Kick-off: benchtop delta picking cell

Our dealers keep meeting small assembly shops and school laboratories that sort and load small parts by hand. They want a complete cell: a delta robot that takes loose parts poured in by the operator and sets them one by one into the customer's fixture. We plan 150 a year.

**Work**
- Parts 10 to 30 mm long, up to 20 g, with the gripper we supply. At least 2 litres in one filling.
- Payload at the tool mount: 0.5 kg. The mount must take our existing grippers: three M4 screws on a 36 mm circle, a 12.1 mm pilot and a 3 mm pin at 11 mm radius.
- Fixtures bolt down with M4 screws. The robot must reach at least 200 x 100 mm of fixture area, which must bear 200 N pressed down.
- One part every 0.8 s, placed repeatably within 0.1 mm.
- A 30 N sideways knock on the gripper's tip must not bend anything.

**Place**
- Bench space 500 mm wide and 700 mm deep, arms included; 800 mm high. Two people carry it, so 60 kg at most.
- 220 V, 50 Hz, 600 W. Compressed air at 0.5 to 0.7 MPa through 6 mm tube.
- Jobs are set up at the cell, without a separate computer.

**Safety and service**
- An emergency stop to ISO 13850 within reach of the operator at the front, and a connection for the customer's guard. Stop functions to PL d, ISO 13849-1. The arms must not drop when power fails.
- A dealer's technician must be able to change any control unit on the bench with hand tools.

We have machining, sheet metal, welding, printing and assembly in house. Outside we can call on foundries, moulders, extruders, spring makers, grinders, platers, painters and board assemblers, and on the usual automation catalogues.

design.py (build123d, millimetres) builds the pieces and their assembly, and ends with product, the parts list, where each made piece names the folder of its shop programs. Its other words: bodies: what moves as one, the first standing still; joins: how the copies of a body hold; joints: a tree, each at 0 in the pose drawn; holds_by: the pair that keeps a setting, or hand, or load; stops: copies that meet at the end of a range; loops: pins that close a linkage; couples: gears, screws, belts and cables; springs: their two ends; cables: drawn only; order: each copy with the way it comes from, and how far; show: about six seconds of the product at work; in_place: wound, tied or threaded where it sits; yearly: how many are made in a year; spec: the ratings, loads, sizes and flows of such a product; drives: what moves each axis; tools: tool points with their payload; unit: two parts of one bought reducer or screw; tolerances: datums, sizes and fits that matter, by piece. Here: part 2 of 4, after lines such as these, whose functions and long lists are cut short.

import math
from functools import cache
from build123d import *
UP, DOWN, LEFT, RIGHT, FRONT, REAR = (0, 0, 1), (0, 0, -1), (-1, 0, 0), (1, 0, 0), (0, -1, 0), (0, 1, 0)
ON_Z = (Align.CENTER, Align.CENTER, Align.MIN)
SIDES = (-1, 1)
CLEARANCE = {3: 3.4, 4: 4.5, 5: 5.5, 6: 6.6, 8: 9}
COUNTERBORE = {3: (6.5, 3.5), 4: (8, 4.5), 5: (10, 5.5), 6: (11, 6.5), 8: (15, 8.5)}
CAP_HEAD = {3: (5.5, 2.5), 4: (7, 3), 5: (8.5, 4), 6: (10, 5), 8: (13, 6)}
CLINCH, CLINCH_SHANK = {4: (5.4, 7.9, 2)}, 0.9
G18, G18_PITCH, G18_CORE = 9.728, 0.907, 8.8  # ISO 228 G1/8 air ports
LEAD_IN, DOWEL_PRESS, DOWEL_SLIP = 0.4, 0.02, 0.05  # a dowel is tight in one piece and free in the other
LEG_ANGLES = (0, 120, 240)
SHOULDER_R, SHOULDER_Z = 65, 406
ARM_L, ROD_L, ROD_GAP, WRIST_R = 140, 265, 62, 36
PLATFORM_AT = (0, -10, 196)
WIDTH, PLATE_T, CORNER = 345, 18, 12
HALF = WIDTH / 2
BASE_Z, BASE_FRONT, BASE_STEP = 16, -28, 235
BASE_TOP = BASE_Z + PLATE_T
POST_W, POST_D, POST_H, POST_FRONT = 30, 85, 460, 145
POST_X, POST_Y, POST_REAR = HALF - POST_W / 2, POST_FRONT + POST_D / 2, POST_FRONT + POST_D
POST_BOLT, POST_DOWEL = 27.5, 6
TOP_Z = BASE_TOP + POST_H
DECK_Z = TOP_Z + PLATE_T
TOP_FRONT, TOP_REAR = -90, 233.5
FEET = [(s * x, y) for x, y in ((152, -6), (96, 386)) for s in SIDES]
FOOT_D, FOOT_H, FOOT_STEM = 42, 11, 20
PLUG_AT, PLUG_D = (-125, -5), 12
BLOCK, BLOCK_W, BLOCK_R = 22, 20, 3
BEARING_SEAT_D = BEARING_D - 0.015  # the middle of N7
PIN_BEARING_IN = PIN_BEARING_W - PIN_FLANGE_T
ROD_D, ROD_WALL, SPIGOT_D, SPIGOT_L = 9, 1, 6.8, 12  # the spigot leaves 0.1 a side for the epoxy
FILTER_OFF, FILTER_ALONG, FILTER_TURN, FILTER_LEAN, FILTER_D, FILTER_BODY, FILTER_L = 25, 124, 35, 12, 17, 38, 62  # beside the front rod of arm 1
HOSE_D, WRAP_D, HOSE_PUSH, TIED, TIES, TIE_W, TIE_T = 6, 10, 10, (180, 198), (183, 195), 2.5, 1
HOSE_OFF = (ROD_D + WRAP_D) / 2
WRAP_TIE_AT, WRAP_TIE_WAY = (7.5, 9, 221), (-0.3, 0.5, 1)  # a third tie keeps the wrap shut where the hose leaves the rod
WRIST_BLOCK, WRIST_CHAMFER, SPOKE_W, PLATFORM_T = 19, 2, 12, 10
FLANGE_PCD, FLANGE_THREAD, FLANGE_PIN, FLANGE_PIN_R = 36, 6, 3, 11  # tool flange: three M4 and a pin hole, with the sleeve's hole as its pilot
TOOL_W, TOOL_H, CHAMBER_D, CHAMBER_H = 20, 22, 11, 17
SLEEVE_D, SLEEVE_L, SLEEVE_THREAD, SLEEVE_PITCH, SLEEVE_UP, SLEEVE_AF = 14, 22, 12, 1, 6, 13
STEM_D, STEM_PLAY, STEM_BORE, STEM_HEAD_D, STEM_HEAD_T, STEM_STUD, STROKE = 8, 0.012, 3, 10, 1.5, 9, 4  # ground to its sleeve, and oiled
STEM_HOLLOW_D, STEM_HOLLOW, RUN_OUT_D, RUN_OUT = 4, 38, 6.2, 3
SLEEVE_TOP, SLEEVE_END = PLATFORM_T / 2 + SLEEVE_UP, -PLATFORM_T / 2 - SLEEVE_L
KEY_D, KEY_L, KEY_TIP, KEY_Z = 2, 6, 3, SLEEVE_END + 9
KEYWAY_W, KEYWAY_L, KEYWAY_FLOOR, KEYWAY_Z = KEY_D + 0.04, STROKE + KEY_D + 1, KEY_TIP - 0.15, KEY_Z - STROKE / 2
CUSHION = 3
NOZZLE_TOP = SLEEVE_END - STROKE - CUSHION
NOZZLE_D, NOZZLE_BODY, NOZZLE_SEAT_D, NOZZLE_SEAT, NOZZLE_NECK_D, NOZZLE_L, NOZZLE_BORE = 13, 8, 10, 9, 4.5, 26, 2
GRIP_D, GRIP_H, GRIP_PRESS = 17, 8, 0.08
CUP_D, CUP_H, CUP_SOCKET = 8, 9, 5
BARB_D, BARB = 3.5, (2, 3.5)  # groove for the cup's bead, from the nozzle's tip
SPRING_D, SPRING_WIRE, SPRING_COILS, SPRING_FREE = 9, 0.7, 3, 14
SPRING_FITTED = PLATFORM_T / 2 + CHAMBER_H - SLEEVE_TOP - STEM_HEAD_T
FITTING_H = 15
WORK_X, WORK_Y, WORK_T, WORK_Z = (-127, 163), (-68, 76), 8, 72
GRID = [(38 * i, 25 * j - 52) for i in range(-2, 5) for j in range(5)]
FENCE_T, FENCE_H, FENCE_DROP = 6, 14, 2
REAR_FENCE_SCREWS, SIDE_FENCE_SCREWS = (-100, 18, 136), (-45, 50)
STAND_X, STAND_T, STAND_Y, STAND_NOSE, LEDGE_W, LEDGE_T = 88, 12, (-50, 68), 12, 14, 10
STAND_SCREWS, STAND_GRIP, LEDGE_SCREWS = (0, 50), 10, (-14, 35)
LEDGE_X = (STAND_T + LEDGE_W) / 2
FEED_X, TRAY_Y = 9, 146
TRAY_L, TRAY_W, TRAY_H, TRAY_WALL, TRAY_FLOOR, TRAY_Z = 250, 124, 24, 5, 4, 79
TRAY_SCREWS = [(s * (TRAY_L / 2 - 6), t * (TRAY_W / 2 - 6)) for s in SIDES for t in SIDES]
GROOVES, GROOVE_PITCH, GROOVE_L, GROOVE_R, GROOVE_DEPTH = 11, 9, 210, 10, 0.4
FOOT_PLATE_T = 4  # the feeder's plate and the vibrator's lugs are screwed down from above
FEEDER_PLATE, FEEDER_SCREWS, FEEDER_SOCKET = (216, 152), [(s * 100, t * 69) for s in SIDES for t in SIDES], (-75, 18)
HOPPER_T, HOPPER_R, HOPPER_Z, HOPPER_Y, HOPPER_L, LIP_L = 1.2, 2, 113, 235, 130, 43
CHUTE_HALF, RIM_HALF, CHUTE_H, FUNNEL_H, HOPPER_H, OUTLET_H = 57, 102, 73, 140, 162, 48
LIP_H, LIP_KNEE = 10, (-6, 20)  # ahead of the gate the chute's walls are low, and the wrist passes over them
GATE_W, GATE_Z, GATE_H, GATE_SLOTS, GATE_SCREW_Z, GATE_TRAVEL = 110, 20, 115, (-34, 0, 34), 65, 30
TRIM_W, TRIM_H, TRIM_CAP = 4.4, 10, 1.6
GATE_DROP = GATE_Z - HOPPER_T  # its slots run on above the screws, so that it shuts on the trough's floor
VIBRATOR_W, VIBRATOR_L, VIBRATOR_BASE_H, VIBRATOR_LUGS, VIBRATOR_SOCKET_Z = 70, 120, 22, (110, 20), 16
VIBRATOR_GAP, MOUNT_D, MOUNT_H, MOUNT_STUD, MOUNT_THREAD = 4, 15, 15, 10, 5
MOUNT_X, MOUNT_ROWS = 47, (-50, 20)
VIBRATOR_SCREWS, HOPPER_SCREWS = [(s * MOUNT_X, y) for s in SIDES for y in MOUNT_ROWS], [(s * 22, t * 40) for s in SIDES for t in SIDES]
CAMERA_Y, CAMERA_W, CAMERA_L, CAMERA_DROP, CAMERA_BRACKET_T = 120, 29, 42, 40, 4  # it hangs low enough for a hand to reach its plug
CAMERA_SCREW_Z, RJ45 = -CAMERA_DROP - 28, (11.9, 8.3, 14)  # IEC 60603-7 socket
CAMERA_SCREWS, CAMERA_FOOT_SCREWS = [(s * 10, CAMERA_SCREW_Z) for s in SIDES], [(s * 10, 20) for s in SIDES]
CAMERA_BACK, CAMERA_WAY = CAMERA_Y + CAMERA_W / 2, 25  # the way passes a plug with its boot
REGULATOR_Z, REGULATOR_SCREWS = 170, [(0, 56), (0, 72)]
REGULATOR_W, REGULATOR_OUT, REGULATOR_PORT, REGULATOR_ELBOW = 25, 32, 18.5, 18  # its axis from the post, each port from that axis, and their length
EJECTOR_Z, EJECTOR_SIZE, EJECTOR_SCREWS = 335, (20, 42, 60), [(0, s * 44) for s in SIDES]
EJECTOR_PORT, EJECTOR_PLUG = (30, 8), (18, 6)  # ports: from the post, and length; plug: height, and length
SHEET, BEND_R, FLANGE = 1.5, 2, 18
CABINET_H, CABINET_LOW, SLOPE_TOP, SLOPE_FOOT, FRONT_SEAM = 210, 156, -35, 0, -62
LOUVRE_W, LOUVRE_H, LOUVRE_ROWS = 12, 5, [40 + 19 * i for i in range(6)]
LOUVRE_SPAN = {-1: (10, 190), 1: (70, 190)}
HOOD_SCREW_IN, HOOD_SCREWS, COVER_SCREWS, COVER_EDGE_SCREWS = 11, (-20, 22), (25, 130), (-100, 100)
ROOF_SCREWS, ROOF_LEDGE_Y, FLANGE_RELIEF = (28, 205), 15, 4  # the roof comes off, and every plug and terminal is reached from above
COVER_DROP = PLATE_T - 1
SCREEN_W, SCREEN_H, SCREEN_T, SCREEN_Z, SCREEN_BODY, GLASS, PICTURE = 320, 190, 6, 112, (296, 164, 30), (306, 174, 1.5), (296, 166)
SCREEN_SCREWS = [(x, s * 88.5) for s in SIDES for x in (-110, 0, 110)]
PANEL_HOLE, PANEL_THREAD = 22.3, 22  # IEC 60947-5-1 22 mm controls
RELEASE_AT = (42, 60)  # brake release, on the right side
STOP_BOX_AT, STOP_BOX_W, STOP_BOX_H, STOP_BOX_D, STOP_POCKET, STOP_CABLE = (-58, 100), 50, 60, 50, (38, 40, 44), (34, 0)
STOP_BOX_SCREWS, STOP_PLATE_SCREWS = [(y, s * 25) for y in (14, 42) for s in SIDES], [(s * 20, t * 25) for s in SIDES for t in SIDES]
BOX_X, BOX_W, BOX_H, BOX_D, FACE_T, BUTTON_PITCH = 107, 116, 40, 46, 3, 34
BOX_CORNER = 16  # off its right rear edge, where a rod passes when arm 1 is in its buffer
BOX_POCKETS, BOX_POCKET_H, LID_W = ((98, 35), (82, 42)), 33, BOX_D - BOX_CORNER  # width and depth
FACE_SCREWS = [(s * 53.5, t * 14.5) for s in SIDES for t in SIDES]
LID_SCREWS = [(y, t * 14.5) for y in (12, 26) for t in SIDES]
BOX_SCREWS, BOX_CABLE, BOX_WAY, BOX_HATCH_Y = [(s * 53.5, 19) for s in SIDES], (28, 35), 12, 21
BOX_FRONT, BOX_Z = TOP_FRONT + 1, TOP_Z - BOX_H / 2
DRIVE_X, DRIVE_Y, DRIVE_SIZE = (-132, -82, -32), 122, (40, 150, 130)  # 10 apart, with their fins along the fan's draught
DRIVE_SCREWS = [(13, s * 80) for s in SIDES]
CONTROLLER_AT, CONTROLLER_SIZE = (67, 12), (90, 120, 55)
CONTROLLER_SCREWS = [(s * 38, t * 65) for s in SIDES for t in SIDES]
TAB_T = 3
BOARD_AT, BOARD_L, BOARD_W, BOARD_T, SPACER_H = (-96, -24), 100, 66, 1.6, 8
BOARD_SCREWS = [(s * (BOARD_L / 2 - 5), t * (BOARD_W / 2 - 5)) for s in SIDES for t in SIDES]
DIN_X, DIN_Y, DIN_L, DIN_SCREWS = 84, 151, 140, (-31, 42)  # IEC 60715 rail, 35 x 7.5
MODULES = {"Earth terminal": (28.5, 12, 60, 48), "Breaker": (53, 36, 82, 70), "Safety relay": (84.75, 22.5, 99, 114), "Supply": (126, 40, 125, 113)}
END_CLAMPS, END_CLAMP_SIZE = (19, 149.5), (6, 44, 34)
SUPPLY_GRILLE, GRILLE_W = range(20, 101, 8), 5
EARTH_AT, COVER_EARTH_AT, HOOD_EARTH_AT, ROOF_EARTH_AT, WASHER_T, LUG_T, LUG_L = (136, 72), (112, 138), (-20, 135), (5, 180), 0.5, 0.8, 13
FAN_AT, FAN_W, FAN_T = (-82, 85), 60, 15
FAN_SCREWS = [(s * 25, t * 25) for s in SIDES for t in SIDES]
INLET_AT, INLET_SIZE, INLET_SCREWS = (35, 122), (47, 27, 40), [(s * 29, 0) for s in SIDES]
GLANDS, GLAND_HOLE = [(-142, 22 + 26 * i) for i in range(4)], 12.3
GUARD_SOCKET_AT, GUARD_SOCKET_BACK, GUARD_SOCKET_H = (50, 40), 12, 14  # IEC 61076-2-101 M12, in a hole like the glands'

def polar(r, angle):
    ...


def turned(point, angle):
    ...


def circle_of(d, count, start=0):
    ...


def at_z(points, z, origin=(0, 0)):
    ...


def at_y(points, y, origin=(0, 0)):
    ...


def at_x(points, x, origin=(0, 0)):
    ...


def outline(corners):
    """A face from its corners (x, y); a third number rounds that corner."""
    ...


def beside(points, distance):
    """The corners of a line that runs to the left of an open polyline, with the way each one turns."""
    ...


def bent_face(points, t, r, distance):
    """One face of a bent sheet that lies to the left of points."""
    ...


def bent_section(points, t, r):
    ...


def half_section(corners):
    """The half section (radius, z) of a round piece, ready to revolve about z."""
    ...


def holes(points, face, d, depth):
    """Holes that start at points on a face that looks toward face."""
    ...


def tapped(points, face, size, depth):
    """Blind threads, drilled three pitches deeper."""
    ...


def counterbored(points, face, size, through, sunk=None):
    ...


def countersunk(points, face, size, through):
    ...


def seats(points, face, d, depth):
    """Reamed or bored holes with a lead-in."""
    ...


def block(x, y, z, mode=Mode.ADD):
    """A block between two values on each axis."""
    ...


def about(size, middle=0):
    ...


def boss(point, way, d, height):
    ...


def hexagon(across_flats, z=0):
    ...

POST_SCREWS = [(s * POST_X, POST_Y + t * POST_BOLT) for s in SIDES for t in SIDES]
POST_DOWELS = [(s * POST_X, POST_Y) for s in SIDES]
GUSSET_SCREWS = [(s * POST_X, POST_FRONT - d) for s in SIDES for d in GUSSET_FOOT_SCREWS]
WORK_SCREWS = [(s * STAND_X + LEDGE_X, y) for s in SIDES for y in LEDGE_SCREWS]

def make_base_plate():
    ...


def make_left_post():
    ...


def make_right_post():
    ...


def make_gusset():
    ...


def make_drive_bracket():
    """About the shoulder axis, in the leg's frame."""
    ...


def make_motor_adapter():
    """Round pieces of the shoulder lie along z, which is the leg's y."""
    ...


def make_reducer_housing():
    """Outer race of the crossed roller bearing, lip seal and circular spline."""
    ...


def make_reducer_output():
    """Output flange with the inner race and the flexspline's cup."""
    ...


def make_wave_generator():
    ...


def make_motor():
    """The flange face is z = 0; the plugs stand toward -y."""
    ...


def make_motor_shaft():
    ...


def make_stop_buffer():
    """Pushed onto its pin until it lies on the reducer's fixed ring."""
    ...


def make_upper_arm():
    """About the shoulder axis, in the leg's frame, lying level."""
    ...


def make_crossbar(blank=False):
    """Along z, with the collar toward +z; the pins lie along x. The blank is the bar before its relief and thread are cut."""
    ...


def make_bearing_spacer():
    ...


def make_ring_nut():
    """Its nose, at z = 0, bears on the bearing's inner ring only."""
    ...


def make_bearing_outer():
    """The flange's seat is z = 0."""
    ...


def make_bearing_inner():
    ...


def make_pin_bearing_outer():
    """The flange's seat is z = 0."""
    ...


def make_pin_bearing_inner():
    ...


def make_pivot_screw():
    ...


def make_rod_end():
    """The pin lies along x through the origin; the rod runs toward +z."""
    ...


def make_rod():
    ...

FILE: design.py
def make_vacuum_filter():
    a, b, r = FILTER_BODY / 2, FILTER_L / 2, FILTER_D / 2
    with BuildPart() as part:
        half = [(r, a - 5), (r - 0.6, a - 4.3), (r, a - 3.6), (r, a), (6.5, a + 2), (6.5, b - 4), (4.5, b - 4), (4.5, b - 2), (6, b - 2), (6, b), (3, b)]
        revolve(half_section(half + [(3, a), (6, a - 2), (6, 2 - a), (3, -a)] + [(x, -z) for x, z in half[::-1]]), Axis.Z)
    return part.part


FILTER_ON_ROD = Pos(FILTER_OFF, 0, FILTER_ALONG) * Rot(0, -FILTER_LEAN, 0)
WRAP_TIE = Plane(WRAP_TIE_AT, z_dir=WRAP_TIE_WAY).location
WRAP_END = WRAP_TIE * Pos(0, 0, TIE_W)


def make_tied_hose():
    """The stretch of wrapped hose that carries the filter, in the rod's frame."""
    mouth = FILTER_ON_ROD * Pos(0, 0, FILTER_L / 2)
    way = Plane(mouth).z_dir
    with BuildPart() as part:
        with BuildLine() as path:
            Spline(mouth.position, (HOSE_OFF, 0, TIED[0]), tangents=(way, UP))
            Line((HOSE_OFF, 0, TIED[0]), (HOSE_OFF, 0, TIED[1]))
            Spline((HOSE_OFF, 0, TIED[1]), (WRAP_TIE * Pos(0, 0, -TIE_W)).position, tangents=(UP, Plane(WRAP_TIE).z_dir))
            Line((WRAP_TIE * Pos(0, 0, -TIE_W)).position, WRAP_END.position)
        with BuildSketch(Plane(mouth)):
            Circle(WRAP_D / 2)
            Circle(HOSE_D / 2 - 1, mode=Mode.SUBTRACT)
        sweep(path=path.wire())
        boss(mouth.position, -way, HOSE_D + 0.1, HOSE_PUSH)
        holes([mouth.position], way, HOSE_D - 2, HOSE_PUSH)
    return part.part


def make_cable_tie():
    with BuildPart() as part:
        with BuildSketch():
            with Locations((HOSE_OFF / 2, 0)):
                SlotOverall(ROD_D + WRAP_D + 2 * TIE_T, WRAP_D + 2 * TIE_T)
            with Locations((HOSE_OFF + WRAP_D / 2 + TIE_T + 1.5, 0)):
                Rectangle(4, 4)
            Circle(ROD_D / 2, mode=Mode.SUBTRACT)
            with Locations((HOSE_OFF / 2, 0)):
                Rectangle(HOSE_OFF, ROD_D - 0.2, mode=Mode.SUBTRACT)
            with Locations((HOSE_OFF, 0)):
                Circle(WRAP_D / 2, mode=Mode.SUBTRACT)
        extrude(amount=TIE_W / 2, both=True)
    return part.part


def make_wrap_tie():
    with BuildPart() as part:
        with BuildSketch():
            Circle(WRAP_D / 2 + TIE_T)
            with Locations((WRAP_D / 2 + TIE_T + 1.5, 0)):
                Rectangle(4, 4)
            Circle(WRAP_D / 2, mode=Mode.SUBTRACT)
        extrude(amount=TIE_W / 2, both=True)
    return part.part


# ---------------------------------------------------------------- platform and tool

def make_platform():
    inner, outer, h, c = WRIST_R - WRIST_BLOCK / 2, WRIST_R + WRIST_BLOCK / 2, WRIST_BLOCK / 2, WRIST_CHAMFER
    with BuildPart() as part:
        spoke = [(inner, -SPOKE_W / 2, 3.2), (inner, -BLOCK_W / 2), (outer, -BLOCK_W / 2), (outer, BLOCK_W / 2), (inner, BLOCK_W / 2), (inner, SPOKE_W / 2, 3.2),
                 (*polar(SPOKE_W / 2 / math.sin(math.radians(60)), 60), 30)]
        extrude(outline([(*turned(p[:2], leg), *p[2:]) for leg in LEG_ANGLES for p in spoke]), PLATFORM_T / 2, both=True)
        for leg in LEG_ANGLES:
            side = outline([(inner, -h), (outer - c, -h), (outer, c - h), (outer, h - c), (outer - c, h), (inner, h)])
            extrude(Rot(0, 0, leg) * (Plane.XZ * side), BLOCK_W / 2, both=True)
            for s in SIDES:
                seats([(*turned((WRIST_R, s * BLOCK_W / 2), leg), 0)], (*turned((0, s), leg), 0), BEARING_SEAT_D, BLOCK_W)
        seats([(0, 0, -PLATFORM_T / 2)], DOWN, SLEEVE_THREAD + 0.1, PLATFORM_T)
        tapped(at_z(circle_of(FLANGE_PCD, 3), -PLATFORM_T / 2), DOWN, 4, FLANGE_THREAD)
        seats([(FLANGE_PIN_R, 0, -PLATFORM_T / 2)], DOWN, FLANGE_PIN, FLANGE_THREAD)
    return part.part


def make_tool_block():
    with BuildPart() as part:
        w, c = TOOL_W / 2, 2
        extrude(outline([turned(p, 90 * i) for i in range(4) for p in ((w, c - w), (w, w - c))]), TOOL_H)
        holes([(0, 0, 0)], DOWN, CHAMBER_D, CHAMBER_H)
        holes([(0, 0, 0)], DOWN, SLEEVE_THREAD, SLEEVE_UP + 2)
        holes([(0, 0, TOOL_H)], UP, 5, TOOL_H - CHAMBER_H)  # M5 port
    return part.part


def make_guide_sleeve():
    r, t, bore, c = SLEEVE_D / 2, SLEEVE_THREAD / 2, STEM_D / 2, 0.5
    with BuildPart() as part:
        revolve(half_section([(bore, SLEEVE_END), (r - c, SLEEVE_END), (r, SLEEVE_END + c), (r, -PLATFORM_T / 2), (t, -PLATFORM_T / 2), (t, SLEEVE_TOP - 0.7),
                              (t - 0.7, SLEEVE_TOP), (bore + 0.3, SLEEVE_TOP), (bore, SLEEVE_TOP - 0.3)]), Axis.Z)
        for s in SIDES:
            block(about(SLEEVE_D), (s * SLEEVE_AF / 2, s * SLEEVE_D), (SLEEVE_END, SLEEVE_END + 5), Mode.SUBTRACT)
        holes([(0, r, KEY_Z)], REAR, KEY_D - DOWEL_PRESS, r)
    return part.part


def make_stem(grinding_stock=0):
    r, bore, hollow, top, stud = (STEM_D - STEM_PLAY) / 2 + grinding_stock, STEM_BORE / 2, STEM_HOLLOW_D / 2, SLEEVE_TOP + STEM_HEAD_T, NOZZLE_TOP - STEM_STUD
    with BuildPart() as part:
        revolve(half_section([(bore, stud), (2.4, stud), (3, stud + 0.6), (3, NOZZLE_TOP), (r - 0.3, NOZZLE_TOP), (r, NOZZLE_TOP + 0.3), (r, SLEEVE_TOP),
                              (STEM_HEAD_D / 2, SLEEVE_TOP), (STEM_HEAD_D / 2, top), (hollow, top), (hollow, top - STEM_HOLLOW), (bore, top - STEM_HOLLOW - 0.6 * (hollow - bore))]), Axis.Z)
        with BuildSketch(Plane.XZ.offset(-KEYWAY_FLOOR)):
            with Locations((0, KEYWAY_Z)):
                SlotOverall(KEYWAY_L, KEYWAY_W, rotation=90)
        extrude(amount=-STEM_D / 2, mode=Mode.SUBTRACT)
    return part.part


def make_nozzle():
    """Its top face is z = 0. The collar's seat is knurled."""
    groove = [(r / 2, z - NOZZLE_L) for r, z in ((NOZZLE_NECK_D, BARB[0]), (BARB_D, BARB[0]), (BARB_D, BARB[1]), (NOZZLE_NECK_D, BARB[1]))]
    seat, neck, step = NOZZLE_SEAT_D / 2, NOZZLE_NECK_D / 2, -NOZZLE_BODY - NOZZLE_SEAT
    with BuildPart() as part:
        revolve(half_section([(0, -NOZZLE_L), (neck - 0.4, -NOZZLE_L), (neck, 0.4 - NOZZLE_L), *groove, (neck, step), (seat - 0.5, step), (seat, step + 0.5), (seat, -NOZZLE_BODY),
                              (NOZZLE_D / 2, -NOZZLE_BODY), (NOZZLE_D / 2, 0), (0, 0)]), Axis.Z)
        tapped([(0, 0, 0)], UP, 6, STEM_STUD + 1.5)
        holes([(0, 0, 0)], UP, RUN_OUT_D, RUN_OUT)
        holes([(0, 0, 0)], UP, NOZZLE_BORE, NOZZLE_L)
    return part.part


def make_nozzle_collar():
    """The ring by which the nozzle is turned in by hand."""
    bore, r = (NOZZLE_SEAT_D - GRIP_PRESS) / 2, GRIP_D / 2
    with BuildPart() as part:
        revolve(half_section([(bore, 0), (r, 0), (r, -4), (r - 3, -GRIP_H), (bore, -GRIP_H)]), Axis.Z)
    return part.part


def make_suction_cup():
    r, socket, floor = CUP_D / 2, NOZZLE_NECK_D / 2 - 0.1, CUP_H - CUP_SOCKET
    bead = [(socket, floor + BARB[1]), (BARB_D / 2, floor + BARB[1]), (BARB_D / 2, floor + BARB[0]), (socket, floor + BARB[0])]
    with BuildPart() as part:
        revolve(half_section([(r - 0.6, 0), (r, 0), (r, CUP_H, 1), (socket, CUP_H), *bead, (socket, floor), (1, floor), (1, 2)]), Axis.Z)
    return part.part


def make_stem_spring():
    with BuildPart() as part:
        Cylinder(SPRING_D / 2, SPRING_FITTED, align=ON_Z)
        Cylinder(SPRING_D / 2 - SPRING_WIRE, SPRING_FITTED, align=ON_Z, mode=Mode.SUBTRACT)
    return part.part


def make_stem_cushion():
    with BuildPart() as part:
        Torus((STEM_D - 0.5 + CUSHION) / 2, CUSHION / 2)
    return part.part


def make_tool_fitting():
    with BuildPart() as part:
        extrude(hexagon(10), 6)
        revolve(half_section([(0, -3.5), (2.5, -3.5), (2.5, 6), (5, 6), (5, FITTING_H - 3), (4, FITTING_H - 3), (4, FITTING_H - 1.5), (5.5, FITTING_H - 1.5),
                              (5.5, FITTING_H), (0, FITTING_H)]), Axis.Z)
        holes([(0, 0, FITTING_H)], UP, 6, 12)
        holes([(0, 0, FITTING_H)], UP, 2.5, FITTING_H + 3.5)
    return part.part


# ---------------------------------------------------------------- work plate, tray and hopper

def make_work_plate():
    (x0, x1), (y0, y1) = WORK_X, WORK_Y
    with BuildPart() as part:
        extrude(outline([(x0, y0), (x1, y0, 2), (x1, y1), (x0, y1)]), WORK_T)
        holes(at_z(GRID, WORK_T), UP, 4, WORK_T)
        countersunk(at_z(WORK_SCREWS, WORK_T), UP, 4, WORK_T)
        tapped([(x, y1, WORK_T / 2) for x in REAR_FENCE_SCREWS], REAR, 3, 7)
        tapped([(x0, y, WORK_T / 2) for y in SIDE_FENCE_SCREWS], LEFT, 3, 7)
    return part.part


def make_rear_fence():
    with BuildPart() as part:
        block(WORK_X, (0, FENCE_T), (0, FENCE_H))
        countersunk([(x, FENCE_T, FENCE_DROP + WORK_T / 2) for x in REAR_FENCE_SCREWS], REAR, 3, FENCE_T)
    return part.part


def make_side_fence():
    with BuildPart() as part:
        block((-FENCE_T, 0), (WORK_Y[0], WORK_Y[1] + FENCE_T), (0, FENCE_H))
        countersunk([(-FENCE_T, y, FENCE_DROP + WORK_T / 2) for y in SIDE_FENCE_SCREWS], LEFT, 3, FENCE_T)
    return part.part


def make_plate_bracket():
    """Stands on the base; its nose hangs over the base's front edge, and its ledge takes the work plate."""
    (y0, y1), h, nose = STAND_Y, WORK_Z - BASE_TOP, BASE_FRONT - 4.5
    with BuildPart() as part:
        extrude(Plane.YZ * outline([(y0, -STAND_NOSE), (nose, -STAND_NOSE), (nose, 0, 4.2), (y1, 0), (y1, h), (y0, h)]), STAND_T / 2, both=True)
        block((STAND_T / 2, STAND_T / 2 + LEDGE_W), (y0 + 8, y1), (h - LEDGE_T, h))
        counterbored([(0, y, h) for y in STAND_SCREWS], UP, 4, h, h - STAND_GRIP)
        holes([(LEDGE_X, y, h) for y in LEDGE_SCREWS], UP, 4, LEDGE_T)
    return part.part


def make_tray():
    with BuildPart() as part:
        with BuildSketch():
            RectangleRounded(TRAY_L, TRAY_W, 5)
        extrude(amount=TRAY_H)
        with BuildSketch(Plane.XY.offset(TRAY_FLOOR)):
            RectangleRounded(TRAY_L - 2 * TRAY_WALL, TRAY_W - 2 * TRAY_WALL, 13)
        extrude(amount=TRAY_H, mode=Mode.SUBTRACT)
        end = GROOVE_L / 2 + GROOVE_R
        for i in range(GROOVES):  # shallow grooves keep round parts from rolling
            middle = (0, (i - (GROOVES - 1) / 2) * GROOVE_PITCH, TRAY_FLOOR + GROOVE_R - GROOVE_DEPTH)
            half = [(-end, 0), (end, 0), (end, GROOVE_R, GROOVE_R), (-end, GROOVE_R, GROOVE_R)]
            revolve(Pos(middle) * (Plane.XZ * outline(half)), Axis(middle, RIGHT), mode=Mode.SUBTRACT)
        holes(at_z(TRAY_SCREWS, TRAY_H), UP, CLEARANCE[3], TRAY_H)
    return part.part


TROUGH = [(-RIM_HALF, HOPPER_H), (-RIM_HALF, FUNNEL_H), (-CHUTE_HALF, CHUTE_H), (-CHUTE_HALF, 0), (CHUTE_HALF, 0), (CHUTE_HALF, CHUTE_H), (RIM_HALF, FUNNEL_H), (RIM_HALF, HOPPER_H)]


def make_hopper_trough():
    """The front wall stands at y = 0; the chute's lip reaches over the tray."""
    with BuildPart() as part:
        extrude(Plane.XZ.offset(-HOPPER_L) * bent_section(TROUGH, HOPPER_T, HOPPER_R), HOPPER_L + LIP_L)
        cut = outline([(-LIP_L, LIP_H), (*LIP_KNEE, 5), (0, OUTLET_H), (0, HOPPER_H), (-LIP_L, HOPPER_H)])
        extrude(Plane.YZ * cut, RIM_HALF + 1, both=True, mode=Mode.SUBTRACT)
        holes(at_z(HOPPER_SCREWS, HOPPER_T, (0, HOPPER_L / 2)), UP, CLEARANCE[4], HOPPER_T)
    return part.part


def make_hopper_back():
    with BuildPart() as part:
        extrude(Plane.XZ * outline(bent_face(TROUGH, HOPPER_T, HOPPER_R, HOPPER_T)), HOPPER_T)
    return part.part


def make_hopper_front():
    with BuildPart() as part:
        extrude(Plane.XZ * outline(bent_face(TROUGH, HOPPER_T, HOPPER_R, HOPPER_T)), -HOPPER_T)
        block(about(2 * RIM_HALF), (0, HOPPER_T), (0, OUTLET_H), Mode.SUBTRACT)
        holes([(x, 0, GATE_SCREW_Z) for x in GATE_SLOTS], FRONT, CLINCH[4][0], HOPPER_T)
    return part.part


def make_hopper_gate():
    """Sets the height of the outlet, from shut to 37."""
    with BuildPart() as part:
        with BuildSketch(Plane.XZ):
            with Locations((0, GATE_Z + GATE_H / 2)):
                RectangleRounded(GATE_W, GATE_H, 2)
            with Locations(*[(x, GATE_SCREW_Z + (GATE_DROP + 1 - GATE_TRAVEL) / 2) for x in GATE_SLOTS]):
                SlotCenterToCenter(GATE_DROP + 1 + GATE_TRAVEL, CLEARANCE[4], rotation=90, mode=Mode.SUBTRACT)
        extrude(amount=HOPPER_T)
    return part.part


TRIM_SLOT = HOPPER_T + 0.1
TRIM_SECTION = [(-TRIM_W / 2, TRIM_CAP - TRIM_H), (-TRIM_SLOT / 2, TRIM_CAP - TRIM_H), (-TRIM_SLOT / 2, 0), (TRIM_SLOT / 2, 0), (TRIM_SLOT / 2, TRIM_CAP - TRIM_H),
                (TRIM_W / 2, TRIM_CAP - TRIM_H), (TRIM_W / 2, TRIM_CAP - 0.6), (TRIM_W / 2 - 0.6, TRIM_CAP), (0.6 - TRIM_W / 2, TRIM_CAP), (-TRIM_W / 2, TRIM_CAP - 0.6)]
LONG_TRIM, SHORT_TRIM = 2 * RIM_HALF - HOPPER_T, HOPPER_L - HOPPER_T


def rim_trim(length):
    """Along x, mitred; +y is the hopper's outside."""
    with BuildPart() as part:
        extrude(Plane.YZ * outline(TRIM_SECTION), length / 2 + TRIM_W, both=True)
        mitres = outline([(s * (length / 2 + y), y) for s, y in ((-1, -TRIM_W), (1, -TRIM_W), (1, TRIM_W), (-1, TRIM_W))])
        extrude(mitres, 2 * TRIM_H, both=True, mode=Mode.INTERSECT)
    return part.part


def make_long_trim():
    return rim_trim(LONG_TRIM)


def make_short_trim():
    return rim_trim(SHORT_TRIM)


def make_feeder():
    h = TRAY_Z - BASE_TOP
    with BuildPart() as part:
        block(about(TRAY_L - 14), about(TRAY_W - 8), (0, h - 10))
        block(about(TRAY_L - 24), about(TRAY_W - 18), (h - 10, h - 8))
        block(about(TRAY_L - 4), about(TRAY_W - 4), (h - 8, h))
        block(about(FEEDER_PLATE[0]), about(FEEDER_PLATE[1]), (0, FOOT_PLATE_T))
        boss((FEEDER_SOCKET[0], TRAY_W / 2 - 4, FEEDER_SOCKET[1]), REAR, 12, 10)
        holes(at_z(FEEDER_SCREWS, 0), DOWN, CLEARANCE[5], FOOT_PLATE_T)
        holes(at_z(TRAY_SCREWS, h), UP, 3, 8)
    return part.part


def make_vibrator():
    """Base, coil and top bar, joined by two slanted leaf springs; z = 0 is the frame's base plate."""
    h, y, base = HOPPER_Z - BASE_TOP, VIBRATOR_L / 2, VIBRATOR_GAP + VIBRATOR_BASE_H
    with BuildPart() as part:
        block(about(VIBRATOR_W), about(VIBRATOR_L), (VIBRATOR_GAP, base))
        block(about(VIBRATOR_W - 10), about(VIBRATOR_L - 10), (h - 12, h))
        block(about(44), about(50), (base, h - 20))
        for foot in (8 - y, y - 22):
            extrude(Plane.YZ * outline([(foot, base), (foot + 4, base), (foot + 14, h - 12), (foot + 10, h - 12)]), 22, both=True)
        boss((-VIBRATOR_W / 2, 0, VIBRATOR_SOCKET_Z), LEFT, 12, 10)
        for row in MOUNT_ROWS:
            block(about(VIBRATOR_LUGS[0]), about(VIBRATOR_LUGS[1], row), (MOUNT_H, MOUNT_H + FOOT_PLATE_T))
        holes(at_z(VIBRATOR_SCREWS, MOUNT_H), DOWN, CLEARANCE[4], FOOT_PLATE_T)
        holes(at_z(HOPPER_SCREWS, h), UP, 4, 9)
    return part.part


def make_vibrator_mount():
    """Rubber bonded between two steel ends: a stud below, a thread above."""
    with BuildPart() as part:
        revolve(half_section(shank(4, MOUNT_STUD) + [(2, 0), (MOUNT_D / 2, 0), (MOUNT_D / 2, MOUNT_H), (0, MOUNT_H)]), Axis.Z)
        holes([(0, 0, MOUNT_H)], UP, 4, MOUNT_THREAD)
    return part.part


def make_camera_bracket():
    t = CAMERA_BRACKET_T
    with BuildPart() as part:
        extrude(Plane.YZ * bent_section([(30, 0), (0, 0), (0, CAMERA_SCREW_Z - 10)], t, t), 17, both=True)
        holes(at_z(CAMERA_FOOT_SCREWS, 0), UP, CLEARANCE[4], t)
        holes(at_y(CAMERA_SCREWS, 0), FRONT, CLEARANCE[3], t)
    return part.part


def make_camera():
    """The origin lies on its mounting face, level with the top plate's underside."""
    y, end = -CAMERA_W / 2, -CAMERA_DROP - CAMERA_L
    with BuildPart() as part:
        block(about(CAMERA_W), (-CAMERA_W, 0), (end, -CAMERA_DROP))
        block(about(RJ45[0]), about(RJ45[1], y), (-CAMERA_DROP - RJ45[2], -CAMERA_DROP), Mode.SUBTRACT)
        for z, d, length in ((0, 28, 6), (6, 30, 10), (16, 28, 4), (20, 30, 14)):  # C-mount lens
            boss((0, y, end - z), DOWN, d, length)
        holes([(0, y, end - 34)], DOWN, 22, 2)
        holes(at_y(CAMERA_SCREWS, 0), REAR, 3, 6)
    return part.part


# ---------------------------------------------------------------- cabinet

ROOF = [(TOP_REAR + SHEET, CABINET_LOW), (SLOPE_FOOT, CABINET_LOW), (SLOPE_TOP, CABINET_H), (TOP_FRONT, CABINET_H)]
FRONT_PLAN = [(-HALF, FRONT_SEAM), (-HALF, TOP_FRONT + CORNER), (CORNER - HALF, TOP_FRONT), (HALF - CORNER, TOP_FRONT), (HALF, TOP_FRONT + CORNER), (HALF, FRONT_SEAM)]
BEND_OUT = BEND_R + SHEET
ROOF_HOLES = [(s * (HALF - HOOD_SCREW_IN), y) for s in SIDES for y in ROOF_SCREWS]


def make_cabinet_front():
    with BuildPart() as part:
        extrude(bent_section(FRONT_PLAN, SHEET, BEND_R), CABINET_H - SHEET)
        with BuildSketch(Plane.XZ.offset(-TOP_FRONT)):
            with Locations((0, SCREEN_Z)):
                RectangleRounded(SCREEN_BODY[0] + 1, SCREEN_BODY[1] + 1, 1)
        extrude(amount=-SHEET, mode=Mode.SUBTRACT)
        holes(at_y(SCREEN_SCREWS, TOP_FRONT, (0, SCREEN_Z)), FRONT, CLEARANCE[3], SHEET)
    return part.part

def make_cabinet_roof():
    with BuildPart() as part:
        extrude(Plane.YZ * bent_section(ROOF, SHEET, BEND_R), HALF, both=True)
        plan = bent_face(FRONT_PLAN, SHEET, BEND_R, 0)[1:-1] + [(HALF, TOP_REAR + SHEET), (-HALF, TOP_REAR + SHEET)]
        extrude(outline(plan), CABINET_H, mode=Mode.INTERSECT)
        holes(at_z(ROOF_HOLES, CABINET_LOW), UP, CLEARANCE[4], SHEET)
        holes(at_z([ROOF_EARTH_AT], CABINET_LOW), UP, 4, SHEET)
    return part.part


def louvre(length):
    """The hood of a louvre over z = 0, open toward -y."""
    return Solid.make_wedge(length, LOUVRE_H, LOUVRE_W, LOUVRE_H, LOUVRE_W, length - LOUVRE_H, LOUVRE_W, Plane((-length / 2, LOUVRE_W / 2, 0), x_dir=RIGHT, z_dir=FRONT))


def cabinet_side(side, louvres=True):
    """Drawn as the left one: its outer face is x = 0. The right one is its mirror image."""
    rear, top, lip = TOP_REAR - BEND_OUT, CABINET_LOW - SHEET, CABINET_LOW - SHEET - BEND_OUT
    (_, _, _), (foot, _, _), (crest, high, _), _ = beside(ROOF, SHEET)
    slope = (Vector(foot - crest, top - high)).normalized()
    with BuildPart() as part:
        wall = outline([(FRONT_SEAM, BEND_OUT), (rear - SHEET, BEND_OUT), (rear - SHEET, BEND_OUT + SHEET), (rear, BEND_OUT + SHEET),
                        (rear, lip - SHEET), (rear - SHEET, lip - SHEET), (rear - SHEET, lip), (ROOF_LEDGE_Y, lip), (ROOF_LEDGE_Y, lip - SHEET),
                        (ROOF_LEDGE_Y - FLANGE_RELIEF, lip - SHEET), (ROOF_LEDGE_Y - FLANGE_RELIEF, top), (foot, top),
                        (crest + 1.5 * slope.X, high + 1.5 * slope.Y), (crest - 1.5, high), (FRONT_SEAM, high)])
        extrude(Plane.YZ * wall, SHEET)
        floor = bent_section([(0, BEND_OUT), (0, 0), (FLANGE, 0)], SHEET, BEND_R)
        extrude(Plane.XZ.offset(-FRONT_SEAM) * floor, FRONT_SEAM - rear + SHEET)
        back = bent_section([(FLANGE, TOP_REAR), (0, TOP_REAR), (0, rear)], SHEET, BEND_R)
        extrude(Plane.XY.offset(lip - SHEET) * back, BEND_OUT + 2 * SHEET - lip)
        ledge = bent_section([(FLANGE, top), (0, top), (0, lip)], SHEET, BEND_R)
        extrude(Plane.XZ.offset(-ROOF_LEDGE_Y) * ledge, ROOF_LEDGE_Y - rear + SHEET)
        holes([(HOOD_SCREW_IN, y, top) for y in ROOF_SCREWS], UP, CLINCH[4][0], SHEET)
        holes([(HOOD_SCREW_IN, y, 0) for y in HOOD_SCREWS], DOWN, CLINCH[4][0], SHEET)
        holes([(HOOD_SCREW_IN, TOP_REAR, z) for z in COVER_SCREWS], REAR, CLINCH[4][0], SHEET)
        if side > 0:
            holes(at_x([RELEASE_AT], 0), LEFT, PANEL_HOLE, SHEET)
            holes(at_x([STOP_CABLE], 0, STOP_BOX_AT), LEFT, BOX_WAY, SHEET)
            holes(at_x(STOP_BOX_SCREWS, 0, STOP_BOX_AT), LEFT, CLEARANCE[4], SHEET)
            holes(at_x([HOOD_EARTH_AT], 0), LEFT, 4, SHEET)
        if louvres:
            y0, y1 = LOUVRE_SPAN[side]
            for x, mode in ((SHEET, Mode.ADD), (0, Mode.SUBTRACT)):
                add([Plane.YZ * Pos((y0 + y1) / 2, z, x) * louvre(y1 - y0) for z in LOUVRE_ROWS], mode=mode)
        if side > 0:
            mirror(about=Plane.YZ, mode=Mode.REPLACE)
    return part.part


def make_left_side():
    return cabinet_side(-1)


def make_right_side():
    return cabinet_side(1)


COVER_HOLES = [(s * (HALF - HOOD_SCREW_IN), z) for s in SIDES for z in COVER_SCREWS] + [(x, -PLATE_T / 2) for x in COVER_EDGE_SCREWS]


def make_rear_cover():
    with BuildPart() as part:
        with BuildSketch(Plane.XZ):
            with Locations((0, -COVER_DROP)):
                RectangleRounded(WIDTH - 4, COVER_DROP + CABINET_LOW - SHEET - 0.5, 2, align=(Align.CENTER, Align.MIN))
            with Locations(INLET_AT):
                RectangleRounded(INLET_SIZE[0] - 3, INLET_SIZE[1] - 3, 2, mode=Mode.SUBTRACT)
            for z in range(-24, 25, 8):  # fan grille
                with Locations((FAN_AT[0], FAN_AT[1] + z)):
                    SlotOverall(round(2 * math.sqrt(28 ** 2 - z ** 2)), GRILLE_W, mode=Mode.SUBTRACT)
            with Locations(*[(MODULES["Supply"][0], z) for z in SUPPLY_GRILLE]):
                SlotOverall(MODULES["Supply"][1], GRILLE_W, mode=Mode.SUBTRACT)
        extrude(amount=-SHEET)
        holes(at_y([COVER_EARTH_AT], 0), FRONT, 4, SHEET)
        holes(at_y(COVER_HOLES, 0) + at_y(FAN_SCREWS, 0, FAN_AT), FRONT, CLEARANCE[4], SHEET)
        holes(at_y(INLET_SCREWS, 0, INLET_AT), FRONT, CLEARANCE[3], SHEET)
        holes(at_y(GLANDS + [GUARD_SOCKET_AT], 0), FRONT, GLAND_HOLE, SHEET)
    return part.part


def make_screen():
    """The bezel's back is y = 0."""
    with BuildPart() as part:
        with BuildSketch(Plane.XZ):
            RectangleRounded(SCREEN_W, SCREEN_H, 3)
        extrude(amount=SCREEN_T)
        chamfer(part.faces().sort_by(Axis.Y)[0].edges(), 1)
        block(about(GLASS[0] + 2), (-SCREEN_T, GLASS[2] - SCREEN_T), about(GLASS[1] + 2), Mode.SUBTRACT)
        block(about(SCREEN_BODY[0]), (0, SCREEN_BODY[2]), about(SCREEN_BODY[1]))
        block((50, 90), (SCREEN_BODY[2], SCREEN_BODY[2] + 6), (-20, -8))
        holes(at_y(SCREEN_SCREWS, 0), REAR, 3, 4)
    return part.part


def make_screen_glass():
    with BuildPart() as part:
        block(about(GLASS[0]), (0.5 - SCREEN_T, GLASS[2] - SCREEN_T), about(GLASS[1]))
        block(about(PICTURE[0]), (-SCREEN_T, 1 - SCREEN_T), about(PICTURE[1]), Mode.SUBTRACT)
    return part.part


def make_button_box():
    """Its front face is y = 0."""
    with BuildPart() as part:
        block(about(BOX_W), (0, BOX_D), about(BOX_H))
        chamfer(part.edges().filter_by(Axis.Z).group_by(Axis.Y)[-1].sort_by(Axis.X)[-1], BOX_CORNER)
        for width, depth in BOX_POCKETS:
            with BuildSketch(Plane.XZ):
                RectangleRounded(width, BOX_POCKET_H, 8.5)
            extrude(amount=-depth, mode=Mode.SUBTRACT)
        tapped(at_y(FACE_SCREWS, 0), FRONT, 3, 7)
        tapped(at_z(BOX_SCREWS, BOX_H / 2), UP, 4, 8)
        tapped(at_x(LID_SCREWS, BOX_W / 2), RIGHT, 3, 6)
        holes(at_z([BOX_CABLE], BOX_H / 2), UP, BOX_WAY, BOX_H / 2)
        holes([(BOX_W / 2, BOX_HATCH_Y, 0)], RIGHT, 14, 12)  # reaches the buttons' terminals
    return part.part


def make_button_plate():
    with BuildPart() as part:
        with BuildSketch(Plane.XZ):
            RectangleRounded(BOX_W, BOX_H, 1)
            with GridLocations(BUTTON_PITCH, 0, 3, 1):
                Circle(PANEL_HOLE / 2, mode=Mode.SUBTRACT)
        extrude(amount=FACE_T)
        holes(at_y(FACE_SCREWS, 0), REAR, CLEARANCE[3], FACE_T)
    return part.part


def make_button_box_lid():
    with BuildPart() as part:
        with BuildSketch(Plane.YZ):
            with Locations((LID_W / 2, 0)):
                RectangleRounded(LID_W, BOX_H, 1)
        extrude(amount=FACE_T)
        holes(at_x(LID_SCREWS, FACE_T), RIGHT, CLEARANCE[3], FACE_T)
    return part.part


def make_stop_box():
    """Its front face is y = 0, and its left side lies on the hood."""
    width, height, depth = STOP_POCKET
    with BuildPart() as part:
        block(about(STOP_BOX_W), (0, STOP_BOX_D), about(STOP_BOX_H))
        with BuildSketch(Plane.XZ):
            RectangleRounded(width, height, 8.5)
        extrude(amount=-depth, mode=Mode.SUBTRACT)
        tapped(at_y(STOP_PLATE_SCREWS, 0), FRONT, 3, 7)
        tapped(at_x(STOP_BOX_SCREWS, -STOP_BOX_W / 2), LEFT, 4, 8)
        holes(at_x([STOP_CABLE], -STOP_BOX_W / 2), LEFT, BOX_WAY, STOP_BOX_W / 2)
    return part.part


def make_stop_plate():
    with BuildPart() as part:
        with BuildSketch(Plane.XZ):
            RectangleRounded(STOP_BOX_W, STOP_BOX_H, 1)
            Circle(PANEL_HOLE / 2, mode=Mode.SUBTRACT)
        extrude(amount=FACE_T)
        holes(at_y(STOP_PLATE_SCREWS, 0), REAR, CLEARANCE[3], FACE_T)
    return part.part


def make_push_button():
    with BuildPart() as part:
        revolve(half_section([(0, -34), (9, -34), (9, -20), (PANEL_THREAD / 2, -20), (PANEL_THREAD / 2, 0), (12.5, 0), (12.5, 0.8), (11, 2), (9.5, 2), (9.5, 1),
                              (8.8, 1), (8.8, 2), (0, 2)]), Axis.Z)
    return part.part


def make_stop_button():
    with BuildPart() as part:
        revolve(half_section([(0, -42), (10, -42), (10, -16), (PANEL_THREAD / 2, -16), (PANEL_THREAD / 2, 0), (14.5, 0), (14.5, 8), (9, 8), (9, 15), (20, 15),
                              (20, 24, 4), (0, 26)]), Axis.Z)
    return part.part


def make_interface_board():
    with BuildPart() as part:
        Box(BOARD_L, BOARD_W, BOARD_T, align=ON_Z)
        holes(at_z(BOARD_SCREWS, BOARD_T), UP, 3.2, BOARD_T)
    return part.part


# ---------------------------------------------------------------- bought electrics and air parts

DRIVE_PLUGS = {"mains": 118, "motor": 101, "encoder": 84, "bus in": 67, "bus out": 50, "torque off": 33, "brake": 16}  # heights on the drive's front
DRIVE_PLUG_X, DRIVE_PLUG_OUT = -7, 10


def make_servo_drive():
    w, d, h = DRIVE_SIZE
    with BuildPart() as part:
        block(about(w), about(d), (0, h))
        block(about(w), about(d + 20), (0, TAB_T))
        for z in range(12, h - 8, 12):  # heat sink
            block((w / 2 - 10, w / 2), about(d), (z, z + 8), Mode.SUBTRACT)
        for z in DRIVE_PLUGS.values():
            block(about(16, DRIVE_PLUG_X), (-d / 2 - DRIVE_PLUG_OUT, -d / 2), about(13, z))
        holes(at_z(DRIVE_SCREWS, TAB_T), UP, CLEARANCE[4], TAB_T)
    return part.part


def make_controller():
    w, d, h = CONTROLLER_SIZE
    with BuildPart() as part:
        block(about(w), about(d), (0, h))
        block(about(w), about(d + 20), (0, TAB_T))
        for x in range(-16, 41, 8):  # cooling fins
            block(about(4, x), about(d), (h - 10, h), Mode.SUBTRACT)
        for y in range(-48, 49, 16):  # sockets
            block(about(14, -32), about(12, y), (h, h + 6))
        holes(at_z(CONTROLLER_SCREWS, TAB_T), UP, CLEARANCE[4], TAB_T)
    return part.part


def make_vacuum_unit():
    """Its back lies on the post at y = 0: supply below, vacuum above, plug and silencer toward the rear."""
    (w, d, h), (out, length) = EJECTOR_SIZE, EJECTOR_PORT
    with BuildPart() as part:
        block(about(w), (0, d), about(h))
        block(about(w), (0, TAB_T), about(h + 38))
        for s in SIDES:
            boss((0, out, s * h / 2), (0, 0, s), 11, length)
        block(about(10), (d, d + EJECTOR_PLUG[1]), about(8, EJECTOR_PLUG[0]))
        boss((0, d, -12), REAR, 12, 22)
        holes(at_y(EJECTOR_SCREWS, TAB_T), REAR, CLEARANCE[3], TAB_T)
    return part.part


def make_din_rail():
    with BuildPart() as part:
        half = [(13.5, 0), (13.5, 6.5), (17.5, 6.5), (17.5, 7.5), (12.5, 7.5), (12.5, 1)]
        extrude(Plane.YZ * outline(half + [(-y, z) for y, z in half[::-1]]), DIN_L / 2, both=True)
        holes([(x, 0, 1) for x in DIN_SCREWS], UP, CLEARANCE[4], 1)
    return part.part


def rail_module(w, d, h):
    """A case with terminal shoulders, clipped round the rail's lips."""
    with BuildPart() as part:
        half = [(14.5, 6.5), (14.5, 4), (d / 2, 4), (d / 2, h - 14), (d / 2 - 14, h - 14), (d / 2 - 14, h), (0, h), (0, 7.5), (17.5, 7.5), (17.5, 6.5)]
        extrude(Plane.YZ * outline(half), w / 2, both=True)
        mirror(about=Plane.XZ)
        block(about(w / 2), about(10), (h, h + 4))
    return part.part


def make_earth_terminal():
    return rail_module(*MODULES["Earth terminal"][1:])


def make_end_clamp():
    return rail_module(*END_CLAMP_SIZE)


def make_breaker():
    return rail_module(*MODULES["Breaker"][1:])


def make_supply():
    return rail_module(*MODULES["Supply"][1:])


def make_safety_relay():
    return rail_module(*MODULES["Safety relay"][1:])


def make_fan():
    with BuildPart() as part:
        with BuildSketch():
            RectangleRounded(FAN_W, FAN_W, 4)
            Circle(FAN_W / 2 - 2, mode=Mode.SUBTRACT)
            Circle(12)
            with PolarLocations(20, 7):
                Rectangle(20, 4, rotation=20)
        extrude(amount=FAN_T)
        holes(at_z(FAN_SCREWS, FAN_T), UP, 4, FAN_T)
    return part.part


def make_mains_inlet():
    w, h, d = INLET_SIZE
    with BuildPart() as part:
        block(about(w), (-d, 0), about(h))
        block(about(w + 20), (-6, 0), about(h + 2))
        block(about(24, -6), (-16, 0), about(16), Mode.SUBTRACT)  # IEC 60320 C14
        holes(at_y(INLET_SCREWS, 0), REAR, 3, 6)
    return part.part


def make_guard_socket():
    """Its flange bears on the panel at z = 0."""
    with BuildPart() as part:
        extrude(hexagon(16), 3)
        boss((0, 0, 0), UP, 14, GUARD_SOCKET_H)
        boss((0, 0, 0), DOWN, 12, GUARD_SOCKET_BACK)
        holes([(0, 0, GUARD_SOCKET_H)], UP, 12, 9)
    return part.part


def make_regulator():
    """It hangs by its bonnet in its own bracket, whose back is y = 0: knob above, bowl and drain below, and an elbow on each port."""
    w, y = REGULATOR_W, REGULATOR_OUT
    with BuildPart() as part:
        block(about(w), about(w, y), about(w))
        block(about(w), (0, y + w / 2), (w / 2, w / 2 + TAB_T))
        block(about(w), (0, TAB_T), (w / 2, REGULATOR_SCREWS[1][1] + 8))
        boss((0, y, w / 2), UP, 18, 34)
        boss((0, y, -w / 2), DOWN, 22, 45)
        boss((0, y, -w / 2), DOWN, 8, 55)
        for s in SIDES:
            boss((0, y, 0), (0, s, 0), 12, REGULATOR_PORT + 6)
            boss((0, y + s * REGULATOR_PORT, 0), (0, 0, s), 11, REGULATOR_ELBOW)
        holes(at_y(REGULATOR_SCREWS, TAB_T), REAR, CLEARANCE[4], TAB_T)
    return part.part


def make_air_inlet():
    with BuildPart() as part:
        extrude(hexagon(12), 5)
        revolve(half_section([(0, -6), (G18 / 2, -6), (G18 / 2, 5), (5.5, 5), (5.5, 9), (4, 9), (4, 10), (6, 10), (6, 11.5), (0, 11.5)]), Axis.Z)
        holes([(0, 0, 11.5)], UP, 6, 17.5)
    return part.part


def make_air_elbow():
    with BuildPart() as part:
        extrude(hexagon(12), 4)
        boss((0, 0, -6), UP, G18, 22)
        boss((0, 0, 10), RIGHT, 10.5, 16)
        holes([(0, 0, -6)], DOWN, 5, 19)
        holes([(16, 0, 10)], RIGHT, 6, 16)
    return part.part


# ---------------------------------------------------------------- standard parts

def shank(d, length):
    return [(0, -length), (0.38 * d, -length), (d / 2, 0.12 * d - length)]


@cache
def make_cap_screw(d, length):
    head, key = CAP_HEAD[d]
    with BuildPart() as part:
        revolve(half_section(shank(d, length) + [(d / 2, 0), (head / 2, 0), (head / 2, 0.9 * d), (0.45 * head, d), (0, d)]), Axis.Z)
        extrude(hexagon(key, d), -0.55 * d, mode=Mode.SUBTRACT)
    return part.part


@cache
def make_button_screw(d, length):
    with BuildPart() as part:
        revolve(half_section(shank(d, length) + [(d / 2, 0), (0.95 * d, 0), (0.95 * d, 0.08 * d), (0.86 * d, 0.22 * d), (0.42 * d, 0.55 * d), (0, 0.55 * d)]), Axis.Z)
        extrude(hexagon(d / 2 + 0.5, 0.55 * d), -0.33 * d, mode=Mode.SUBTRACT)
    return part.part


@cache
def make_sunk_screw(d, length):
    with BuildPart() as part:
        revolve(half_section(shank(d, length) + [(d / 2, -0.62 * d), (1.12 * d, 0), (0, 0)]), Axis.Z)
        extrude(hexagon(d / 2 + 0.5), -0.44 * d, mode=Mode.SUBTRACT)
    return part.part


@cache
def make_dowel(d, length):
    with BuildPart() as part:
        Cylinder(d / 2, length, align=ON_Z)
        chamfer(part.edges().filter_by(GeomType.CIRCLE), d / 10)
    return part.part


@cache
def make_nut(d, across_flats, height):
    with BuildPart() as part:
        extrude(hexagon(across_flats), height)
        Cylinder(d / 2, height, align=ON_Z, mode=Mode.SUBTRACT)
    return part.part


@cache
def make_clinch_nut():
    hole, body, height = CLINCH[4]
    with BuildPart() as part:
        revolve(half_section([(2, -CLINCH_SHANK), (hole / 2, -CLINCH_SHANK), (hole / 2, 0), (body / 2, 0), (body / 2, height), (2, height)]), Axis.Z)
    return part.part


def make_earth_stud():
    """Self-clinching, with its head flush in the sheet's far face."""
    with BuildPart() as part:
        revolve(half_section([(0, 0), (2, 0), (2, 9.5), (1.55, 10), (0, 10)]), Axis.Z)
    return part.part


def make_board_spacer():
    with BuildPart() as part:
        extrude(hexagon(5.5), SPACER_H)
        boss((0, 0, 0), DOWN, 3, 5)
        holes([(0, 0, SPACER_H)], UP, 3, 6)
    return part.part


def make_gland():
    with BuildPart() as part:
        extrude(hexagon(15), 3.5)
        revolve(half_section([(0, -8), (6, -8), (6, 5.5), (8.35, 5.5), (8.35, 16), (6, 22), (0, 22)]), Axis.Z)
        holes([(0, 0, 22)], UP, 6.5, 30)
    return part.part


def make_grommet(hole, wall, length=14):
    r = hole / 2 + 0.15
    with BuildPart() as part:
        revolve(half_section([(r - wall, -2, 0.8), (r + 2.5, -2), (r + 2.5, 0), (r, 0), (r, length - 1), (r - wall / 2, length), (r - wall, length)]), Axis.Z)
    return part.part


def make_earth_washer():
    with BuildPart() as part:
        extrude(outline([polar(4 - 0.5 * (i % 2), 15 * i) for i in range(24)]), WASHER_T)
        holes([(0, 0, 0)], DOWN, 4.3, WASHER_T)
    return part.part


def make_earth_lug():
    """The barrel points toward -y."""
    with BuildPart() as part:
        boss((0, 0, 0), UP, 8, LUG_T)
        block(about(3), (-LUG_L + 4, 0), (0, LUG_T))
        boss((0, -LUG_L, 1.8), REAR, 3.6, 6)
        holes([(0, 0, 0)], DOWN, 4.3, LUG_T)
    return part.part


def make_foot():
    with BuildPart() as part:
        revolve(half_section([(0, 0), (FOOT_D / 2, 0, 2), (FOOT_D / 2, FOOT_H, 2), (5, FOOT_H), (5, FOOT_H + FOOT_STEM), (0, FOOT_H + FOOT_STEM)]), Axis.Z)
    return part.part


def make_blanking_plug():
    with BuildPart() as part:
        revolve(half_section([(0, -8), (PLUG_D / 2 - 0.5, -8), (PLUG_D / 2 + 0.15, -7), (PLUG_D / 2 + 0.15, 0), (8, 0), (8, 1.5, 1), (0, 1.5)]), Axis.Z)
    return part.part


# ---------------------------------------------------------------- the pose

def shoulder_angle(leg, platform):
    """Degrees below level at which that arm holds the platform's middle at a point."""
    x, y = turned(platform[:2], -leg)
    x, z = x + WRIST_R - SHOULDER_R, platform[2] - SHOULDER_Z
    reach = (x * x + y * y + z * z + ARM_L ** 2 - ROD_L ** 2) / (2 * ARM_L * math.hypot(x, z))
    return math.degrees(math.atan2(-z, x) - math.acos(reach))


class Leg:
    """Where the links of one leg lie."""

    def __init__(self, angle):
        self.angle, self.swing = angle, shoulder_angle(angle, PLATFORM_AT)
        self.axis = Vector(*turned((0, 1), angle))
        self.shoulder = Rot(0, 0, angle) * Pos(SHOULDER_R, 0, SHOULDER_Z)
        self.drive = self.shoulder * Rot(-90, 0, 0)
        self.arm = self.shoulder * Rot(0, self.swing, 0)
        self.output = self.arm * Rot(-90, 0, 0)
        self.elbow = (self.arm * Pos(ARM_L, 0, 0)).position
        self.wrist = Vector(PLATFORM_AT) + Vector(*polar(WRIST_R, angle))
        self.along = (self.wrist - self.elbow).normalized()
        self.pin = self.along.cross(self.axis).normalized()
        self.bars = [Plane(p, x_dir=self.pin, z_dir=self.axis).location for p in (self.elbow, self.wrist)]
        self.rods = [Plane(self.elbow + self.axis * (s * ROD_GAP / 2), x_dir=self.pin, z_dir=self.along).location for s in SIDES]


def seat(point, face):
    """The place of a screw whose head bears at point, on a face that looks toward face."""
    return Plane(point, z_dir=face).location


def placed(piece, points, face, frame=Location()):
    return [frame * seat(p, face) * piece for p in points]


def spot(frame, x=0, y=0, z=0):
    return (frame * Pos(x, y, z)).position


LEGS = [Leg(angle) for angle in LEG_ANGLES]
BARS = [leg.bars[i] for i in (0, 1) for leg in LEGS]  # three elbows, then three wrists
RODS = [rod for leg in LEGS for rod in leg.rods]
FORKS = [rod * end for rod in RODS for end in (Location(), Pos(0, 0, ROD_L) * Rot(180, 0, 0))]
BEARINGS = [bar * flip * Pos(0, 0, BLOCK_W / 2) for bar in BARS for flip in (Location(), Rot(180, 0, 0))]
PIN_BEARINGS = [bar * Pos(0, 0, s * ROD_GAP / 2) * Rot(0, turn, 0) * Pos(0, 0, PIN_BEARING_IN) for bar in BARS for s in SIDES for turn in (90, -90)]
PLATFORM, DECK, HOSE_SIDE = Pos(*PLATFORM_AT), Pos(0, 0, DECK_Z), RODS[0] * Rot(0, 0, FILTER_TURN)
FILTER = HOSE_SIDE * FILTER_ON_ROD
HOPPER, BOX, CAMERA = Pos(FEED_X, HOPPER_Y, HOPPER_Z), Pos(BOX_X, BOX_FRONT, BOX_Z), Pos(FEED_X, CAMERA_BACK, TOP_Z)
COVER = Pos(0, TOP_REAR, DECK_Z)
STOP_BOX = DECK * Pos(HALF + STOP_BOX_W / 2, *STOP_BOX_AT)
REGULATOR, EJECTOR = (Pos(-POST_X, POST_REAR, BASE_TOP + z) for z in (REGULATOR_Z, EJECTOR_Z))
POST_INNER = POST_W / 2 - POST_X
RIM = HOPPER * Pos(0, HOPPER_L / 2, HOPPER_H)
EARTHS = [DECK * Pos(*EARTH_AT), COVER * Pos(COVER_EARTH_AT[0], 0, COVER_EARTH_AT[1]) * Rot(90, 0, 0) * Rot(0, 0, -90),
          DECK * Plane((HALF - SHEET, *HOOD_EARTH_AT), x_dir=DOWN, z_dir=LEFT).location, DECK * Pos(*ROOF_EARTH_AT, CABINET_LOW - SHEET) * Rot(0, 180, 0)]
FENCE_SCREW_Z = WORK_Z + WORK_T / 2
BUTTONS = [(BUTTON_PITCH * i, 0) for i in (-1, 0, 1)]


def sunk(size):
    return COUNTERBORE[size][1]


if __name__ == "__main__":
    cap, button = make_cap_screw, make_button_screw
    foot, gusset, stand, spacer, drive, gland = make_foot(), make_gusset(), make_plate_bracket(), make_board_spacer(), make_servo_drive(), make_gland()
    bracket, housing, output, wave, adapter = make_drive_bracket(), make_reducer_housing(), make_reducer_output(), make_wave_generator(), make_motor_adapter()
    motor, shaft, buffer, arm = make_motor(), make_motor_shaft(), make_stop_buffer(), make_upper_arm()
    crossbar, ring_nut, outer, inner, bar_spacer = make_crossbar(), make_ring_nut(), make_bearing_outer(), make_bearing_inner(), make_bearing_spacer()
    pin_outer, pin_inner, end_clamp = make_pin_bearing_outer(), make_pin_bearing_inner(), make_end_clamp()
    rod, rod_end, pivot, long_trim, short_trim = make_rod(), make_rod_end(), make_pivot_screw(), make_long_trim(), make_short_trim()
    assembly = Compound(children=[
        Pos(0, 0, BASE_Z) * make_base_plate(),  # Base plate-1
        *placed(foot, at_z(FEET, 0), UP),  # Foot
        *placed(make_nut(10, 16, 5), at_z(FEET, FOOT_H), UP),  # Foot nut
        Pos(-POST_X, POST_Y, BASE_TOP) * make_left_post(),  # Left post-1
        Pos(POST_X, POST_Y, BASE_TOP) * make_right_post(),  # Right post-1
        *placed(make_dowel(POST_DOWEL, 24), at_z(POST_DOWELS, BASE_TOP - 12) + at_z(POST_DOWELS, TOP_Z - 12), UP),  # Post dowel
        *placed(cap(8, 25), at_z(POST_SCREWS, BASE_Z + sunk(8)), DOWN) + placed(cap(8, 25), at_z(POST_SCREWS, DECK_Z - sunk(8)), UP),  # Post screw
        *[Plane((s * POST_X, POST_FRONT, z), x_dir=FRONT, z_dir=way).location * gusset for z, way in ((BASE_TOP, LEFT), (TOP_Z, RIGHT)) for s in SIDES],  # Gusset
        *placed(cap(5, 20), at_z(GUSSET_SCREWS, BASE_Z + sunk(5)), DOWN) + placed(cap(5, 20), at_z(GUSSET_SCREWS, DECK_Z - sunk(5)), UP),  # Gusset screw
